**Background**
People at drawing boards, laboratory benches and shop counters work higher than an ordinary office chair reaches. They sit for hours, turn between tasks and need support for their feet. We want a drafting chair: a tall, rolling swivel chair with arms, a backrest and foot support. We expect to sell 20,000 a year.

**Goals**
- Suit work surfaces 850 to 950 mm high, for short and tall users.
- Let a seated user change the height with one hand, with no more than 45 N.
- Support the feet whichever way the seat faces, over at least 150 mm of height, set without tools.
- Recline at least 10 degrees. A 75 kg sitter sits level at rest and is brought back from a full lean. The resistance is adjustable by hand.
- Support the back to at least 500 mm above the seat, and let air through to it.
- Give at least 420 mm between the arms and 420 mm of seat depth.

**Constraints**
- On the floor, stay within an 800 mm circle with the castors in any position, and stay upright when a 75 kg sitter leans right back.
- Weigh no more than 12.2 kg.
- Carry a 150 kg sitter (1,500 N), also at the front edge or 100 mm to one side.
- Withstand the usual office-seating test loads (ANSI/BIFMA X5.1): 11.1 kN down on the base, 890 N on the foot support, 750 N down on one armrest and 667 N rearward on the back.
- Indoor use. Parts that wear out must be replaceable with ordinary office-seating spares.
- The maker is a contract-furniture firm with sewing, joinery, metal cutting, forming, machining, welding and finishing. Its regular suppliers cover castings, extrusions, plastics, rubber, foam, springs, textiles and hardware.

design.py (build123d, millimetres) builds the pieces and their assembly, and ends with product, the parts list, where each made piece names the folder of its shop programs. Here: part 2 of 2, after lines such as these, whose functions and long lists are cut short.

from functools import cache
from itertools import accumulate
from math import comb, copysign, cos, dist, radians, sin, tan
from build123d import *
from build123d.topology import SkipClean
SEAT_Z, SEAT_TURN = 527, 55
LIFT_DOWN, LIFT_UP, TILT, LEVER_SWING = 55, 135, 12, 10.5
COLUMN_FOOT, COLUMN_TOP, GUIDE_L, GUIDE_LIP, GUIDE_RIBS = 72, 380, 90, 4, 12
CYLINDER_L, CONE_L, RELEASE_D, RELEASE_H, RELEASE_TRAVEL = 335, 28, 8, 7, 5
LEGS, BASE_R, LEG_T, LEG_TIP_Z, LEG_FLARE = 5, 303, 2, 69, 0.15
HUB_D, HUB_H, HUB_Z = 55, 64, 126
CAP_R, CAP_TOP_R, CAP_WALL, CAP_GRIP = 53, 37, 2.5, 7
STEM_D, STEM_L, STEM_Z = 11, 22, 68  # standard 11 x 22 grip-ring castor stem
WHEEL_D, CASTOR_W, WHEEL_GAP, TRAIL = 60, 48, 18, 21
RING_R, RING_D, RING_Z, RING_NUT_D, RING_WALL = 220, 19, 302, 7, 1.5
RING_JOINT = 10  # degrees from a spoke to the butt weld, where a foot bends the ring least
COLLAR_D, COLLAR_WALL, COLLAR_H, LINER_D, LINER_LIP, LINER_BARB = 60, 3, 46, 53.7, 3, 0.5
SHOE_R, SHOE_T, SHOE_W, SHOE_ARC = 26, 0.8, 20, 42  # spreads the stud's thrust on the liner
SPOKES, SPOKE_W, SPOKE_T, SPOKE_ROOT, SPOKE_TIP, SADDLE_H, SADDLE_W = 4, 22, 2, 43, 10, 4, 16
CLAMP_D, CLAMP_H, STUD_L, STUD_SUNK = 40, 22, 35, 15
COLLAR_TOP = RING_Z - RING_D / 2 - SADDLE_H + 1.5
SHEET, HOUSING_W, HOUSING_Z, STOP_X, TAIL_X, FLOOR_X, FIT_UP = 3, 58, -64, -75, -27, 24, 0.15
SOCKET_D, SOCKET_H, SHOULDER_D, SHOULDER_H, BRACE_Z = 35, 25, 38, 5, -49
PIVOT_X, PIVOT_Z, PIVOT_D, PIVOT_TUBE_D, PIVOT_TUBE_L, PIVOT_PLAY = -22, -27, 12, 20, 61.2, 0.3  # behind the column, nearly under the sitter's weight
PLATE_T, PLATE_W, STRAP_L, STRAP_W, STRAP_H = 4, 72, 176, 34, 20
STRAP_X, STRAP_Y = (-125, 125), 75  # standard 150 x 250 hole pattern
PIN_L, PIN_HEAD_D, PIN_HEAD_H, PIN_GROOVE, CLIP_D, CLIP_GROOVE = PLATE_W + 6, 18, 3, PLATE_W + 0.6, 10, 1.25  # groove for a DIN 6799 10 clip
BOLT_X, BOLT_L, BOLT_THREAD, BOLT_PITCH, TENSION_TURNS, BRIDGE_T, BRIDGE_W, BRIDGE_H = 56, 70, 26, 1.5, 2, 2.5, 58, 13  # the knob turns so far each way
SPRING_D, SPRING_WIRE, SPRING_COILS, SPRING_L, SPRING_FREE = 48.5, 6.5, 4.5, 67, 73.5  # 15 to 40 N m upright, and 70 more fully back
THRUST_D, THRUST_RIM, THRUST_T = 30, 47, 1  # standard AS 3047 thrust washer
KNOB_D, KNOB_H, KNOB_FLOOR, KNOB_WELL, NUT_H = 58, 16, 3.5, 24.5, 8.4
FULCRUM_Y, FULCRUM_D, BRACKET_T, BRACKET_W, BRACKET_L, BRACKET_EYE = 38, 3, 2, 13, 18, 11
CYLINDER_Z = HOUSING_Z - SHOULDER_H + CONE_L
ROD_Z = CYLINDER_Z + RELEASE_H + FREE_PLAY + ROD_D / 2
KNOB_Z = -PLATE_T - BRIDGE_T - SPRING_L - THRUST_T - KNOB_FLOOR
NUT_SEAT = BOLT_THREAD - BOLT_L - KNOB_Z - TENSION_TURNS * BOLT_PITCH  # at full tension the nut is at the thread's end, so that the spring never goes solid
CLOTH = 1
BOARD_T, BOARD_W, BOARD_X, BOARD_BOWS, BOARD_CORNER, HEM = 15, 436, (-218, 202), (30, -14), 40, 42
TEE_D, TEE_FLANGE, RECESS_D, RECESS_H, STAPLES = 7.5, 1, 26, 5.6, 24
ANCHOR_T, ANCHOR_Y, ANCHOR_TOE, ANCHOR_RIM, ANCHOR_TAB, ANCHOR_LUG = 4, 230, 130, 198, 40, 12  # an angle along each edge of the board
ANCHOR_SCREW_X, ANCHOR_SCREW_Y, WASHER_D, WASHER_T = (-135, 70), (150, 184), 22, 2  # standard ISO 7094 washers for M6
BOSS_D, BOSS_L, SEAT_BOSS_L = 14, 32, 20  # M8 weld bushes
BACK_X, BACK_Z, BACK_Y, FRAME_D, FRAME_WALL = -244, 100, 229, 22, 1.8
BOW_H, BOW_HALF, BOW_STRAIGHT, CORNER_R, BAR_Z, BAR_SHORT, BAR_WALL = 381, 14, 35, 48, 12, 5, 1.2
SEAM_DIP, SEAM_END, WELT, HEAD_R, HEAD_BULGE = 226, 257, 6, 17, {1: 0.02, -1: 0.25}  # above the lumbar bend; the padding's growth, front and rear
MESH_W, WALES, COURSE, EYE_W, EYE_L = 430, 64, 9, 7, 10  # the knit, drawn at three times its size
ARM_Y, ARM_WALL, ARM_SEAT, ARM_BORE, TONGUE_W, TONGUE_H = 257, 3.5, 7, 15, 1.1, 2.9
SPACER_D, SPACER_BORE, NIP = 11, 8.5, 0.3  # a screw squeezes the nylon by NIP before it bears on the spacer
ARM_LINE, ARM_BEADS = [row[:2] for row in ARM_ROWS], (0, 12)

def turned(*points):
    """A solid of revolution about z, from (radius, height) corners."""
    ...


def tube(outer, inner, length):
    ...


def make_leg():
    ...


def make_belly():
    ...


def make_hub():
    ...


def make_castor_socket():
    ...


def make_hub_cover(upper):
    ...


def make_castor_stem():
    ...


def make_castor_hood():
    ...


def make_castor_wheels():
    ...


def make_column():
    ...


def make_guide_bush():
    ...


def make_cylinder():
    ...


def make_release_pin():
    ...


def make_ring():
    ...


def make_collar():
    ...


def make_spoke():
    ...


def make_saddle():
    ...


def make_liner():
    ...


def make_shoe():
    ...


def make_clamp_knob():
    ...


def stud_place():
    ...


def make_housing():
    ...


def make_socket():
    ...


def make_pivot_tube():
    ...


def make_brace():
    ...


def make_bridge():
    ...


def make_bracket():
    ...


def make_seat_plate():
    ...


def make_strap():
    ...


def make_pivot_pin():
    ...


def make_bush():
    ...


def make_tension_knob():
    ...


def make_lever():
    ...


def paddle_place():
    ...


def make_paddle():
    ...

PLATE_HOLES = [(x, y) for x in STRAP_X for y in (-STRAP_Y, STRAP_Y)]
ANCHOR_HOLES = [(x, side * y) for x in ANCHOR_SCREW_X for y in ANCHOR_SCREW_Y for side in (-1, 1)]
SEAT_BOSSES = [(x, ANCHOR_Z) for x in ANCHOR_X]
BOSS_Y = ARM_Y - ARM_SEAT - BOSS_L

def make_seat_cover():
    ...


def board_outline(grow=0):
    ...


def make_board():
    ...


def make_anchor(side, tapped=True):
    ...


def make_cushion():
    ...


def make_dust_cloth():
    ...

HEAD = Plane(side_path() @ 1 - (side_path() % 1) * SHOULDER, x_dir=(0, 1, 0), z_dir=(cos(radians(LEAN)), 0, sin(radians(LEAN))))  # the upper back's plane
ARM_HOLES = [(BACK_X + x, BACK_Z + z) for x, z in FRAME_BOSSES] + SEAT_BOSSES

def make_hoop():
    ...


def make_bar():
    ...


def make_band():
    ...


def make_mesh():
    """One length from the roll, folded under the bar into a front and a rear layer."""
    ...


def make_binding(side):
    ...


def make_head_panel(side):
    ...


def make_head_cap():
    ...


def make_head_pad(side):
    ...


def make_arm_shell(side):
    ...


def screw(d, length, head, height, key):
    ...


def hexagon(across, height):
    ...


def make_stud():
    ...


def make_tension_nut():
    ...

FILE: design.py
def make_stop_nut():
    return hexagon(16, NUT_H) + turned((0, 0), (7.5, 0), (7.5, NUT_H + 2), (6.4, NUT_H + 3), (0, NUT_H + 3)) - Cylinder(5, 40)  # ISO 7040 M10


def make_tension_bolt():
    return screw(10, BOLT_L, 24.6, 5.4, 0) + extrude(RectangleRounded(10.6, 10.6, 1), -6.6)  # DIN 603 M10


def make_clip():
    return tube(20, CLIP_D, 1.2) - Pos(10, 0, 0) * Box(20, 8.4, 4)


def make_staple():
    return Pos(0, 0, 4.5) * Box(12, 1, 10) - Pos(0, 0, 6) * Box(10.8, 2, 12)


if __name__ == "__main__":
    legs = [Rot(0, 0, 360 * k / LEGS - 90) for k in range(LEGS)]
    stems = [leg * Pos(BASE_R, 0, STEM_Z) for leg in legs]
    axles = [stem * Location((TRAIL, 0, WHEEL_D / 2 - STEM_Z), (90, 0, 0)) for stem in stems]
    spokes = [Rot(0, 0, 360 * (k + 0.5) / SPOKES) * Pos(0, 0, RING_Z - RING_D / 2 - SADDLE_H) for k in range(SPOKES)]
    clamp = Location((COLLAR_D / 2 - COLLAR_WALL, 0, COLLAR_TOP - COLLAR_H / 2), (0, 90, 0))
    stud = Location((SHOE_R + SHOE_T + STUD_L, 0, COLLAR_TOP - COLLAR_H / 2), (0, 90, 0))
    shoe = Rot(0, 0, -SHOE_ARC / 2) * Plane((SHOE_R + SHOE_T, 0, COLLAR_TOP - COLLAR_H / 2), x_dir=(0, 1, 0), z_dir=(-1, 0, 0)).location
    seat = Rot(0, 0, SEAT_TURN) * Pos(0, 0, SEAT_Z)
    back = seat * Pos(BACK_X, 0, BACK_Z)
    head = back * HEAD.location
    over, sides = Rot(180, 0, 0), (-1, 1)
    lever = seat * Pos(0, 0, ROD_Z) * Rot(0, 0, -90)
    knob = seat * Pos(BOLT_X, 0, KNOB_Z)
    lift = seat * Pos(0, 0, CYLINDER_Z)
    arms = [seat * Location((0, side * ARM_Y, 0), (90, 0, 0)) for side in sides]
    hem = board_outline(-10).outer_wire()
    staples = [Plane(hem @ (k / STAPLES), x_dir=hem % (k / STAPLES)).offset(0.2 - 2 * CLOTH).location for k in range(STAPLES)]

    def across(x, y, z):
        """A place on the seat whose z points outward to the side of y."""
        return seat * Location((x, y, z), (-copysign(90, y), 0, 0))

    leg, belly, socket, stem, hood, wheels = make_leg(), make_belly(), make_castor_socket(), make_castor_stem(), make_castor_hood(), make_castor_wheels()
    spoke, saddle, bush, strap, staple, washer = make_spoke(), make_saddle(), make_bush(), make_strap(), make_staple(), tube(WASHER_D, 6.6, WASHER_T)
    ring_screw, seat_screw, anchor_screw, arm_screw = screw(5, 16, 9.5, 2.75, 3), screw(6, 20, 10.5, 3.3, 4), screw(6, 25, 10.5, 3.3, 4), screw(8, 30, 14, 4.4, 5)
    back_boss, seat_boss, spacer = tube(BOSS_D, 8, BOSS_L), tube(BOSS_D, 8, SEAT_BOSS_L), tube(SPACER_D + 0.08, SPACER_BORE, 2 * ARM_SEAT - NIP)
    tee = turned((3, -9), (TEE_D / 2, -9), (TEE_D / 2, 0), (9.5, 0), (9.5, TEE_FLANGE), (3, TEE_FLANGE))  # without its prongs
    ring_nut = turned((2.5, -0.5), (4, -0.5), (4, 0), (RING_NUT_D / 2, 0), (RING_NUT_D / 2, 10), (2.5, 10))  # without the bulb that setting raises

    assembly = Compound(children=[
        Pos(0, 0, HUB_Z - HUB_H / 2) * make_hub(),  # Hub-1
        *[place * leg for place in legs],  # Leg
        *[place * belly for place in legs],  # Leg belly
        *[place * socket for place in stems],  # Castor socket
        legs[0] * Pos(0, 0, HUB_Z) * make_hub_cover(True),  # Upper hub cover-1
        legs[0] * Pos(0, 0, HUB_Z) * over * make_hub_cover(False),  # Lower hub cover-1
        *[place * stem for place in stems],  # Castor stem
        *[place * hood for place in stems],  # Castor hood
        *[place * wheels for place in axles],  # Castor wheels
        Location() * make_column(),  # Column-1
        Pos(0, 0, COLUMN_TOP) * make_guide_bush(),  # Guide bush-1
        lift * make_cylinder(),  # Gas cylinder-1
        lift * make_release_pin(),  # Release pin-1
        Location((0, 0, RING_Z), (0, 0, 180 / SPOKES - RING_JOINT)) * make_ring(),  # Foot ring-1
        *[place * Pos(RING_R, 0, SADDLE_H) * ring_nut for place in spokes],  # Ring nut
        Pos(0, 0, COLLAR_TOP - COLLAR_H) * make_collar(),  # Collar-1
        *[place * over * spoke for place in spokes],  # Spoke
        *[place * Pos(RING_R, 0, 0) * saddle for place in spokes],  # Saddle
        *[place * Pos(RING_R, 0, -SPOKE_T) * over * ring_screw for place in spokes],  # Ring screw
        Pos(0, 0, COLLAR_TOP) * make_liner(),  # Liner-1
        shoe * make_shoe(),  # Clamp shoe-1
        clamp * Pos(0, 0, LINER_BARB + 0.1) * tube(BOSS_D, 8, 16),  # Clamp nut-1
        stud * make_stud(),  # Clamp stud-1
        stud * stud_place().inverse() * make_clamp_knob(),  # Clamp knob-1
        seat * Pos(0, 0, HOUSING_Z) * make_housing(),  # Housing-1
        lift * Pos(0, 0, SOCKET_H - CONE_L) * over * make_socket(),  # Taper socket-1
        seat * Pos(0, 0, BRACE_Z) * make_brace(),  # Brace-1
        seat * Location((PIVOT_X, PIVOT_TUBE_L / 2, PIVOT_Z), (90, 0, 0)) * make_pivot_tube(),  # Pivot tube-1
        seat * Pos(BOLT_X, 0, -PLATE_T) * Rot(0, 0, 90) * over * make_bridge(),  # Spring bridge-1
        lever * Pos(HOUSING_W / 2, 0, -BRACKET_EYE) * make_bracket(),  # Lever bracket-1
        lever * make_lever(),  # Lever-1
        lever * Location((FULCRUM_Y, 7, 0), (90, 0, 0)) * tube(FULCRUM_D + 0.06, 1.8, 14),  # Lever pin-1
        lever * paddle_place() * make_paddle(),  # Paddle-1
        *[across(PIVOT_X, side * PIVOT_TUBE_L / 2, PIVOT_Z) * bush for side in sides],  # Pivot bush
        seat * over * make_seat_plate(),  # Seat plate-1
        *[seat * Location((x, 0, 0), (180, 0, 90)) * strap for x in STRAP_X],  # Cross strap
        across(PIVOT_X, PLATE_W / 2, PIVOT_Z) * over * make_pivot_pin(),  # Pivot pin-1
        across(PIVOT_X, PLATE_W / 2 - PIN_GROOVE - 0.02, PIVOT_Z) * make_clip(),  # Pivot clip-1
        seat * Pos(BOLT_X, 0, 0) * make_tension_bolt(),  # Tension bolt-1
        knob * Pos(0, 0, KNOB_FLOOR) * tube(THRUST_RIM, THRUST_D, THRUST_T),  # Thrust washer-1
        knob * Pos(0, 0, KNOB_FLOOR + THRUST_T) * tube(SPRING_D, SPRING_D - 2 * SPRING_WIRE, SPRING_L),  # Tilt spring-1
        knob * make_tension_knob(),  # Tension knob-1
        knob * Pos(0, 0, NUT_SEAT - NUT_H) * make_tension_nut(),  # Tension nut-1
        knob * Pos(0, 0, NUT_SEAT - NUT_H - TENSION_TURNS * BOLT_PITCH) * over * make_stop_nut(),  # Stop nut-1
        seat * make_board(),  # Board-1
        *[seat * Pos(x, y, BOARD_T) * tee for x, y in PLATE_HOLES],  # T-nut
        *[seat * Pos(x, y, -SHEET) * over * seat_screw for x, y in PLATE_HOLES],  # Seat screw
        *[seat * Pos(x, y, -WASHER_T) * washer for x, y in ANCHOR_HOLES],  # Anchor washer
        *[seat * Pos(x, y, -WASHER_T) * over * anchor_screw for x, y in ANCHOR_HOLES],  # Anchor screw
        seat * Pos(0, 0, BOARD_T) * make_anchor(-1),  # Right arm anchor-1
        seat * Pos(0, 0, BOARD_T) * make_anchor(1),  # Left arm anchor-1
        *[across(x, side * ANCHOR_Y, z) * seat_boss for x, z in SEAT_BOSSES for side in sides],  # Seat boss
        seat * make_cushion(),  # Cushion-1

        seat * make_seat_cover(),  # Seat cover-1
        seat * Pos(0, 0, -2 * CLOTH) * make_dust_cloth(),  # Dust cloth-1
        *[seat * place * staple for place in staples],  # Staple
        back * make_hoop(),  # Back hoop-1
        back * Location((0, 0, BAR_Z), (0, 0, 90)) * make_bar(),  # Back bar-1
        *[across(x, side * BOSS_Y, z) * back_boss for x, z in ARM_HOLES[:2] for side in sides],  # Back boss
        back * make_band(),  # Lumbar band-1
        head * make_head_pad(1),  # Front head pad-1
        head * make_head_pad(-1),  # Rear head pad-1
        head * make_head_panel(1),  # Front head panel-1
        head * make_head_panel(-1),  # Rear head panel-1
        head * make_head_cap(),  # Head cap-1
        back * make_mesh(),  # Mesh-1
        head * make_binding(1),  # Left binding-1
        head * make_binding(-1),  # Right binding-1
        *[place * make_arm_shell(1) for place in arms],  # Right arm shell
        *[place * make_arm_shell(-1) for place in arms],  # Left arm shell

        *[across(x, side * (ARM_Y - ARM_SEAT + NIP / 2), z) * spacer for x, z in ARM_HOLES for side in sides],  # Arm spacer
        *[across(x, side * (ARM_Y + ARM_SEAT), z) * arm_screw for x, z in ARM_HOLES for side in sides],  # Arm screw
    ])

    def made(name, material, finish, **more):
        return {name: {"folder": name.lower().replace(" ", "_"), "material": material, "finish": finish, **more}}

    def bought(name, what, finish, **more):
        return {name: {"bought": what, "finish": finish, **more}}

    def copies(name, count, first=1):
        return [f"{name}-{k}" for k in range(first, count + 1)]

    def pairs(a, b, count, how):
        return [[f"{a}-{k}", b if "-" in b else f"{b}-{k}", how] for k in range(1, count + 1)]

    def at(place, *point):
        return list((place * Pos(*point)).position)

    def way(place, *vector):
        return list(Vector(at(place, *vector)) - place.position)

    def put(names, place, vector, travel, **more):
        return {"put": [names] if isinstance(names, str) else names, "from": way(place, *vector), "travel": travel, **more}

    def group(name, first, *steps):
        return {"group": name, "steps": [{"put": [first]}, *steps]}

    def female(d, start, end):
        return [{"male": False, "d": d, "pitch": {5: 0.8, 6: 1, 8: 1.25}[d], "from": [0, 0, start], "to": [0, 0, end]}]

    floor, up, down, fore, aft, left, right = Location(), (0, 0, 1), (0, 0, -1), (1, 0, 0), (-1, 0, 0), (0, 1, 0), (0, -1, 0)
    S235, S355, NYLON, BLACK, VINYL, MESH = "mild steel S235", "structural steel S355", "PA6-GF30", "black paint", "#38383a leather", "black fabric"
    CASTOR, GAS = "twin-wheel castor 60, 1100 N at a standstill, grip-ring stem 11 x 22", "gas lift 50/28, stroke 190, 350 N, self-locking"
    foot_ring = ["Foot ring-1", "Collar-1", "Liner-1", "Clamp shoe-1", "Clamp nut-1", *[copy for name in ("Spoke", "Saddle", "Ring nut", "Ring screw") for copy in copies(name, SPOKES)]]
    welded_in = ["Taper socket-1", "Brace-1", "Pivot tube-1", "Spring bridge-1", "Lever bracket-1"]
    chassis = ["Housing-1", *welded_in, "Lever pin-1", "Gas cylinder-1", "Tilt spring-1", *copies("Pivot bush", 2)]
    anchors, cap, bindings = ["Right arm anchor-1", "Left arm anchor-1"], ["Front head panel-1", "Rear head panel-1"], ["Left binding-1", "Right binding-1"]
    upper = ["Seat plate-1", "Pivot pin-1", "Pivot clip-1", "Tension bolt-1", "Stop nut-1", "Board-1", "Cushion-1", "Seat cover-1", "Dust cloth-1", "Back hoop-1", "Back bar-1",
             "Lumbar band-1", "Front head pad-1", "Rear head pad-1", "Head cap-1", "Mesh-1", *anchors, *cap, *bindings, *copies("Staple", STAPLES),
             *[copy for name in ("Anchor screw", "Anchor washer", "Arm spacer", "Arm screw") for copy in copies(name, 8)],
             *[copy for name in ("Seat screw", "T-nut", "Seat boss", "Back boss") for copy in copies(name, 4)],
             *[copy for name in ("Cross strap", "Right arm shell", "Left arm shell") for copy in copies(name, 2)]]

    product = {
        "name": "Mesh-back drafting chair", "yearly": 20000,
        "pieces": {
            **made("Hub", S235, "chrome"), **made("Leg", S355, "chrome"), **made("Leg belly", S355, "chrome"), **made("Castor socket", S235, "chrome"),
            **made("Upper hub cover", "PP", "black plastic"), **made("Lower hub cover", "PP", "black plastic"),
            **made("Foot ring", S355, "chrome"), **made("Collar", S235, BLACK), **made("Spoke", S355, BLACK), **made("Saddle", NYLON, "black plastic"),
            **made("Liner", "PA6", "black plastic"), **made("Clamp shoe", "galvanised steel DX51D", "zinc steel"), **made("Clamp knob", NYLON, "black plastic"),
            **made("Housing", S355, BLACK), **made("Taper socket", S235, BLACK), **made("Brace", S355, BLACK), **made("Pivot tube", S235, BLACK),
            **made("Spring bridge", S235, BLACK), **made("Lever bracket", S235, BLACK), **made("Lever", "steel C45", BLACK), **made("Paddle", "PP", "black plastic"),
            **made("Seat plate", S355, BLACK), **made("Cross strap", S355, BLACK),
            **made("Pivot pin", "cold-heading steel C10C", "zinc steel"), **bought("Pivot bush", "flanged plastic plain bush 12 x 14 x 12, flange 20 x 1", "black plastic", material="acetal (POM)"),
            **made("Tilt spring", "spring steel", "blackened steel"), **made("Tension knob", NYLON, "black plastic"),
            **made("Board", "plywood", "plywood"), **made("Right arm anchor", S355, BLACK), **made("Left arm anchor", S355, BLACK),
            **made("Cushion", "foam", "beige foam"), **made("Dust cloth", "fabric", "black fabric"),
            **made("Seat cover", "fabric", VINYL), **made("Head cap", "fabric", VINYL),  # vinyl-coated, with a leather grain
            **made("Front head panel", "fabric", VINYL), **made("Rear head panel", "fabric", VINYL),
            **made("Back hoop", S355, BLACK), **made("Back bar", S235, BLACK), **made("Lumbar band", "fabric", "black fabric"),
            **made("Front head pad", "foam", "beige foam"), **made("Rear head pad", "foam", "beige foam"),
            **made("Left binding", "fabric", MESH), **made("Right binding", "fabric", MESH),
            **made("Right arm shell", NYLON, "#dfe2e4 paint"), **made("Left arm shell", NYLON, "#dfe2e4 paint"),
            **bought("Mesh", f"knitted polyester chair mesh by the metre, {MESH_W} wide", MESH, material="fabric", grams=130),
            **bought("Castor stem", CASTOR, "zinc steel", material="steel", grams=25), **bought("Castor hood", CASTOR, "black plastic", material="PA6", grams=50),
            **bought("Castor wheels", CASTOR, "black plastic", material="PA6", grams=65),
            **bought("Column", GAS, "chrome", material="steel", grams=750), **bought("Guide bush", GAS, "black plastic", material="acetal (POM)", grams=80),
            **bought("Gas cylinder", GAS, "chrome", material="steel", grams=550), **bought("Release pin", GAS, "white plastic", material="acetal (POM)", grams=2),
            **bought("Back boss", f"weld bush M8, {BOSS_D} x {BOSS_L}", BLACK, material="steel", threads=female(8, 0, BOSS_L)),
            **bought("Seat boss", f"weld bush M8, {BOSS_D} x {SEAT_BOSS_L}", BLACK, material="steel", threads=female(8, 0, SEAT_BOSS_L)),
            **bought("Clamp nut", "weld bush M8, 14 x 16", BLACK, material="steel", threads=female(8, 0, 16)),
            **bought("Ring nut", "small-head rivet nut M5, 7 x 10", "zinc steel", material="steel", threads=female(5, 3, 10)),
            **bought("T-nut", "pronged T-nut M6 x 9", "zinc steel", material="steel", threads=female(6, -9, TEE_FLANGE)),
            **bought("Arm spacer", f"knurled compression limiter {SPACER_BORE} x {SPACER_D} x {2 * ARM_SEAT - NIP}", "zinc steel", material="steel"),
            **bought("Anchor washer", f"ISO 7094 washer 6.6 x {WASHER_D} x {WASHER_T}", "zinc steel", material="steel"),
            **bought("Thrust washer", f"AS 3047 thrust washer {THRUST_D} x {THRUST_RIM} x {THRUST_T}", "steel", material="spring steel"),
            **bought("Lever pin", f"ISO 8752 spring pin {FULCRUM_D} x 14", "blackened steel", material="spring steel"),
            **bought("Tension bolt", f"DIN 603 M10x{BOLT_L} coach bolt", "zinc steel", material="steel",
                     threads=[{"male": True, "d": 10, "pitch": BOLT_PITCH, "from": [0, 0, BOLT_THREAD - BOLT_L], "to": [0, 0, -BOLT_L]}]),
            **bought("Staple", "upholstery staple 12 x 10", "zinc steel", material="steel"),  # one for every three that the upholsterer drives
            "Ring screw": {"bought": "ISO7380 M5x16"}, "Seat screw": {"bought": "ISO7380 M6x20"}, "Anchor screw": {"bought": "ISO7380 M6x25"},
            "Arm screw": {"bought": "ISO7380 M8x30", "finish": "zinc steel"},  # these four kinds are bought with a locking patch
            "Clamp stud": {"bought": "ISO4017 M8x35"}, "Tension nut": {"bought": "ISO4032 M10"}, "Stop nut": {"bought": "ISO7040 M10"}, "Pivot clip": {"bought": f"DIN6799 {CLIP_D}"}},
        "bodies": {"base": [], **{f"castor {k}": [f"Castor hood-{k}"] for k in range(1, LEGS + 1)}, **{f"wheels {k}": [f"Castor wheels-{k}"] for k in range(1, LEGS + 1)},
                   "foot ring": foot_ring, "clamp knob": ["Clamp stud-1", "Clamp knob-1"], "chassis": chassis, "lever": ["Lever-1", "Paddle-1"],
                   "release pin": ["Release pin-1"], "seat": upper, "tension knob": ["Tension knob-1", "Tension nut-1", "Thrust washer-1"]},
        "joins": [  # steel is MIG welded; the arm shells are primed and bonded with methacrylate
            *pairs("Leg", "Hub-1", LEGS, "weld"), *pairs("Leg belly", "Leg", LEGS, "weld"), *pairs("Leg belly", "Hub-1", LEGS, "weld"), *pairs("Castor socket", "Leg", LEGS, "weld"),
            *pairs("Castor stem", "Castor socket", LEGS, "press"),  # a sprung grip ring holds each stem
            ["Column-1", "Hub-1", "press"], ["Gas cylinder-1", "Taper socket-1", "press"],  # self-locking tapers, seated by the sitter's weight
            ["Upper hub cover-1", "Hub-1", "rests"], ["Lower hub cover-1", "Hub-1", "snap"],
            *pairs("Spoke", "Collar-1", SPOKES, "weld"), ["Clamp nut-1", "Collar-1", "weld"], *pairs("Ring nut", "Foot ring-1", SPOKES, "crimp"),
            ["Liner-1", "Collar-1", "snap"], ["Clamp knob-1", "Clamp stud-1", "overmould"],
            *[[copy, "Housing-1", "weld"] for copy in welded_in], ["Brace-1", "Taper socket-1", "weld"], *pairs("Cross strap", "Seat plate-1", 2, "weld"),
            *pairs("Pivot bush", "Pivot tube-1", 2, "press"), ["Lever pin-1", "Lever bracket-1", "press"],
            ["Paddle-1", "Lever-1", "overmould"], ["Tension knob-1", "Tension nut-1", "overmould"],
            *pairs("T-nut", "Board-1", 4, "press"), ["Cushion-1", "Board-1", "glue"], *[[boss, anchors[k % 2], "weld"] for k, boss in enumerate(copies("Seat boss", 4))],
            ["Back bar-1", "Back hoop-1", "weld"], *pairs("Back boss", "Back hoop-1", 4, "weld"), *pairs("Right arm shell", "Left arm shell", 2, "glue"),
            *[[spacer, f"{hand} arm shell-{k % 2 + 1}", "press"] for k, spacer in enumerate(copies("Arm spacer", 8)) for hand in ("Right", "Left")],
            ["Front head pad-1", "Back hoop-1", "glue"], ["Rear head pad-1", "Back hoop-1", "glue"],
            *[[copy, "Mesh-1", "sew"] for copy in (*cap, *bindings, "Lumbar band-1")], *[[copy, "Head cap-1", "sew"] for copy in cap]],
        "joints": [
            {"name": "lift", "type": "turn-slide", "on": "base", "moves": "chassis", "at": [0, 0, COLUMN_TOP], "axis": up, "range": [-LIFT_DOWN, LIFT_UP],
             "holds_by": ["Gas cylinder-1", "Column-1"]},  # it swivels freely, and slides only while the lever holds the valve open
            {"name": "tilt", "type": "hinge", "on": "chassis", "moves": "seat", "at": at(seat, PIVOT_X, 0, PIVOT_Z), "axis": way(seat, *right), "range": [0, TILT]},
            {"name": "tension", "type": "screw", "on": "seat", "moves": "tension knob", "at": at(knob, 0, 0, 0), "axis": up, "pitch": BOLT_PITCH, "range": [-360 * TENSION_TURNS, 360 * TENSION_TURNS]},
            {"name": "lever", "type": "hinge", "on": "chassis", "moves": "lever", "at": at(lever, FULCRUM_Y, 0, 0), "axis": way(seat, *aft), "range": [0, LEVER_SWING], "holds_by": "hand"},
            {"name": "valve", "type": "slide", "on": "chassis", "moves": "release pin", "at": at(lift, 0, 0, 0), "axis": up, "range": [-RELEASE_TRAVEL, 0]},
            {"name": "clamp", "type": "screw", "on": "foot ring", "moves": "clamp knob", "at": at(clamp, 0, 0, 0), "axis": fore, "pitch": 1.25, "range": [0, 14 * 360], "comes_out": True},
            {"name": "ring height", "type": "turn-slide", "on": "base", "moves": "foot ring", "at": [0, 0, COLLAR_TOP], "axis": up, "after": {"clamp": 360},
             "range": [HUB_Z + HUB_H / 2 + CAP_WALL + COLLAR_H + LINER_LIP - COLLAR_TOP, COLUMN_TOP - COLLAR_TOP - LINER_LIP], "holds_by": ["Liner-1", "Column-1"]},
            *[{"name": f"castor {k}", "type": "hinge", "on": "base", "moves": f"castor {k}", "at": at(place, 0, 0, 0), "axis": up} for k, place in enumerate(stems, 1)],
            *[{"name": f"wheels {k}", "type": "hinge", "on": f"castor {k}", "moves": f"wheels {k}", "at": at(place, 0, 0, 0), "axis": way(place, *up)}
              for k, place in enumerate(axles, 1)]],  # each pair is drawn as one, though its two wheels turn apart
        "stops": [{"joint": "tilt", "at": 0, "between": ["Seat plate-1", "Spring bridge-1"]}, {"joint": "tilt", "at": TILT, "between": ["Seat plate-1", "Housing-1"]},
                  *[{"joint": "lever", "at": angle, "between": ["Lever-1", "Housing-1"]} for angle in (0, LEVER_SWING)],
                  {"joint": "tension", "at": -360 * TENSION_TURNS, "between": ["Tension nut-1", "Stop nut-1"]}],
        "followers": [{"joint": "valve", "between": ["Release pin-1", "Lever-1"], "toward": 1}],
        "springs": [{"copy": "Tilt spring-1", "from": ["tension knob", at(knob, 0, 0, KNOB_FLOOR + THRUST_T)], "to": ["chassis", at(seat, BOLT_X, 0, -PLATE_T - BRIDGE_T)]}],
        "order": [
            group("base", "Hub-1", *[step for k, place in enumerate(legs, 1) for step in (
                      group(f"leg {k}", f"Leg-{k}", put(f"Leg belly-{k}", floor, down, 20), put(f"Castor socket-{k}", floor, down, 40)), put(f"@leg {k}", place, fore, 40))],
                  put("Upper hub cover-1", floor, up, 50), put("Lower hub cover-1", floor, down, 50)),
            {"put": ["@base"]},
            *[put([f"Castor {part}-{k}" for part in ("stem", "hood", "wheels")], floor, down, 40) for k in range(1, LEGS + 1)],
            group("foot ring", "Collar-1", *[put(f"Spoke-{k}", place, fore, 30) for k, place in enumerate(spokes, 1)], put("Clamp nut-1", floor, fore, 20),
                  put(copies("Saddle", SPOKES), floor, up, 20), group("hoop", "Foot ring-1", put(copies("Ring nut", SPOKES), floor, down, 20)), put("@hoop", floor, up, 30),
                  put(copies("Ring screw", SPOKES), floor, down, 30), group("liner", "Liner-1", put("Clamp shoe-1", floor, fore, 10)), put("@liner", floor, up, 60),
                  group("clamp knob", "Clamp stud-1", put("Clamp knob-1", floor, fore, 30)), put("@clamp knob", floor, fore, 30)),
            group("column", "@foot ring", put(["Column-1", "Guide bush-1", "Gas cylinder-1", "Release pin-1"], floor, up, 260)),
            put("@column", floor, up, 120),
            group("mechanism", "Housing-1", put("Taper socket-1", floor, down, 40), put("Brace-1", floor, up, 60), put("Pivot tube-1", seat, left, 70),
                  put("Spring bridge-1", floor, up, 30), put("Lever bracket-1", seat, right, 20),
                  group("lever", "Lever-1", put("Paddle-1", lever * paddle_place(), fore, 30)), put("@lever", seat, right, 100),
                  put("Lever pin-1", seat, fore, 25), put("Pivot bush-1", seat, right, 20), put("Pivot bush-2", seat, left, 20),
                  group("plate", "Seat plate-1", put("Cross strap-1", seat, aft, 20), put("Cross strap-2", seat, fore, 20)),
                  put("@plate", floor, up, 50), put("Pivot pin-1", seat, left, 90), put("Pivot clip-1", seat, aft, 30), put("Tension bolt-1", floor, up, 90),
                  put("Tilt spring-1", floor, down, 80), group("tension knob", "Tension nut-1", put("Tension knob-1", floor, up, 40), put("Thrust washer-1", floor, up, 40)),
                  put("@tension knob", floor, down, 50), put("Stop nut-1", floor, down, 30)),
            group("seat", "Board-1", put(copies("T-nut", 4), floor, up, 20),
                  *[step for k, way_in in ((1, right), (2, left)) for step in (
                      group(f"anchor {k}", anchors[k - 1], put(copies("Seat boss", 4, k)[::2], seat, way_in, 20)), put(f"@anchor {k}", floor, up, 20))],
                  put(copies("Anchor washer", 8), floor, down, 20), put(copies("Anchor screw", 8), floor, down, 35), put("Cushion-1", floor, up, 90), put("Seat cover-1", floor, up, 90),
                  put("Dust cloth-1", floor, down, 20), put(copies("Staple", STAPLES), floor, down, 20), put("@mechanism", floor, down, 20), put(copies("Seat screw", 4), floor, down, 25),
                  group("back", "Back hoop-1", put("Back bar-1", floor, down, 40), put(["Back boss-1", "Back boss-3"], seat, right, 40), put(["Back boss-2", "Back boss-4"], seat, left, 40),
                        {"put": ["Lumbar band-1"], "in_place": "wound"},  # wrapped round the side tubes and sewn shut; it is drawn endless
                        put("Front head pad-1", head, up, 30), put("Rear head pad-1", head, down, 30),
                        # Mesh, bindings and cap are sewn into one sleeve, 3% narrow, which is pulled over the frame
                        put("Mesh-1", floor, down, 500), put("Left binding-1", seat, left, 50), put("Right binding-1", seat, right, 50),
                        put("Front head panel-1", head, up, 30), put("Rear head panel-1", head, down, 50), put("Head cap-1", head, left, 200)),
                  *[group(f"arm {k}", f"Right arm shell-{k}", put(f"Left arm shell-{k}", seat, left, 20), put(copies("Arm spacer", 8, k)[::2], seat, left, 30)) for k in (1, 2)],
                  put("@arm 1", seat, right, 30), put(["Arm screw-5", "Arm screw-7"], seat, right, 40), put("@back", seat, left, 30), put(["Arm screw-1", "Arm screw-3"], seat, right, 40),
                  put("@arm 2", seat, left, 30), put(copies("Arm screw", 8, 2)[::2], seat, left, 40)),
            put("@seat", floor, up, 60)],
        "show": [{"move": {"lever": LEVER_SWING}, "seconds": 0.5}, {"move": {"lift.slide": LIFT_UP}, "seconds": 1.2}, {"move": {"lever": 0}, "seconds": 0.3},
                 {"move": {"tilt": TILT}, "seconds": 0.9}, {"move": {"tilt": 0}, "seconds": 0.7}, {"move": {"lift.turn": 360}, "seconds": 2.4}],
        "carries": [{"on": ["Seat cover-1"], "newtons": 1500}],
        "spec": {"grams": 12200, "work": [{"drive": "lever", "by": "hand", "out": "valve", "travel": 2, "newtons": 150}],
                 "loads": [{"on": "Foot ring-1", "newtons": 890, "way": down, "at": [RING_R, 0, RING_Z]},
                           {"on": "Right arm shell-1", "newtons": 750, "way": down, "at": at(arms[0], *ARM_LINE[17], 0)},
                           {"on": "Back hoop-1", "newtons": 667, "way": way(seat, *aft), "at": at(head, 0, SEAM_DIP, 0)}]}}
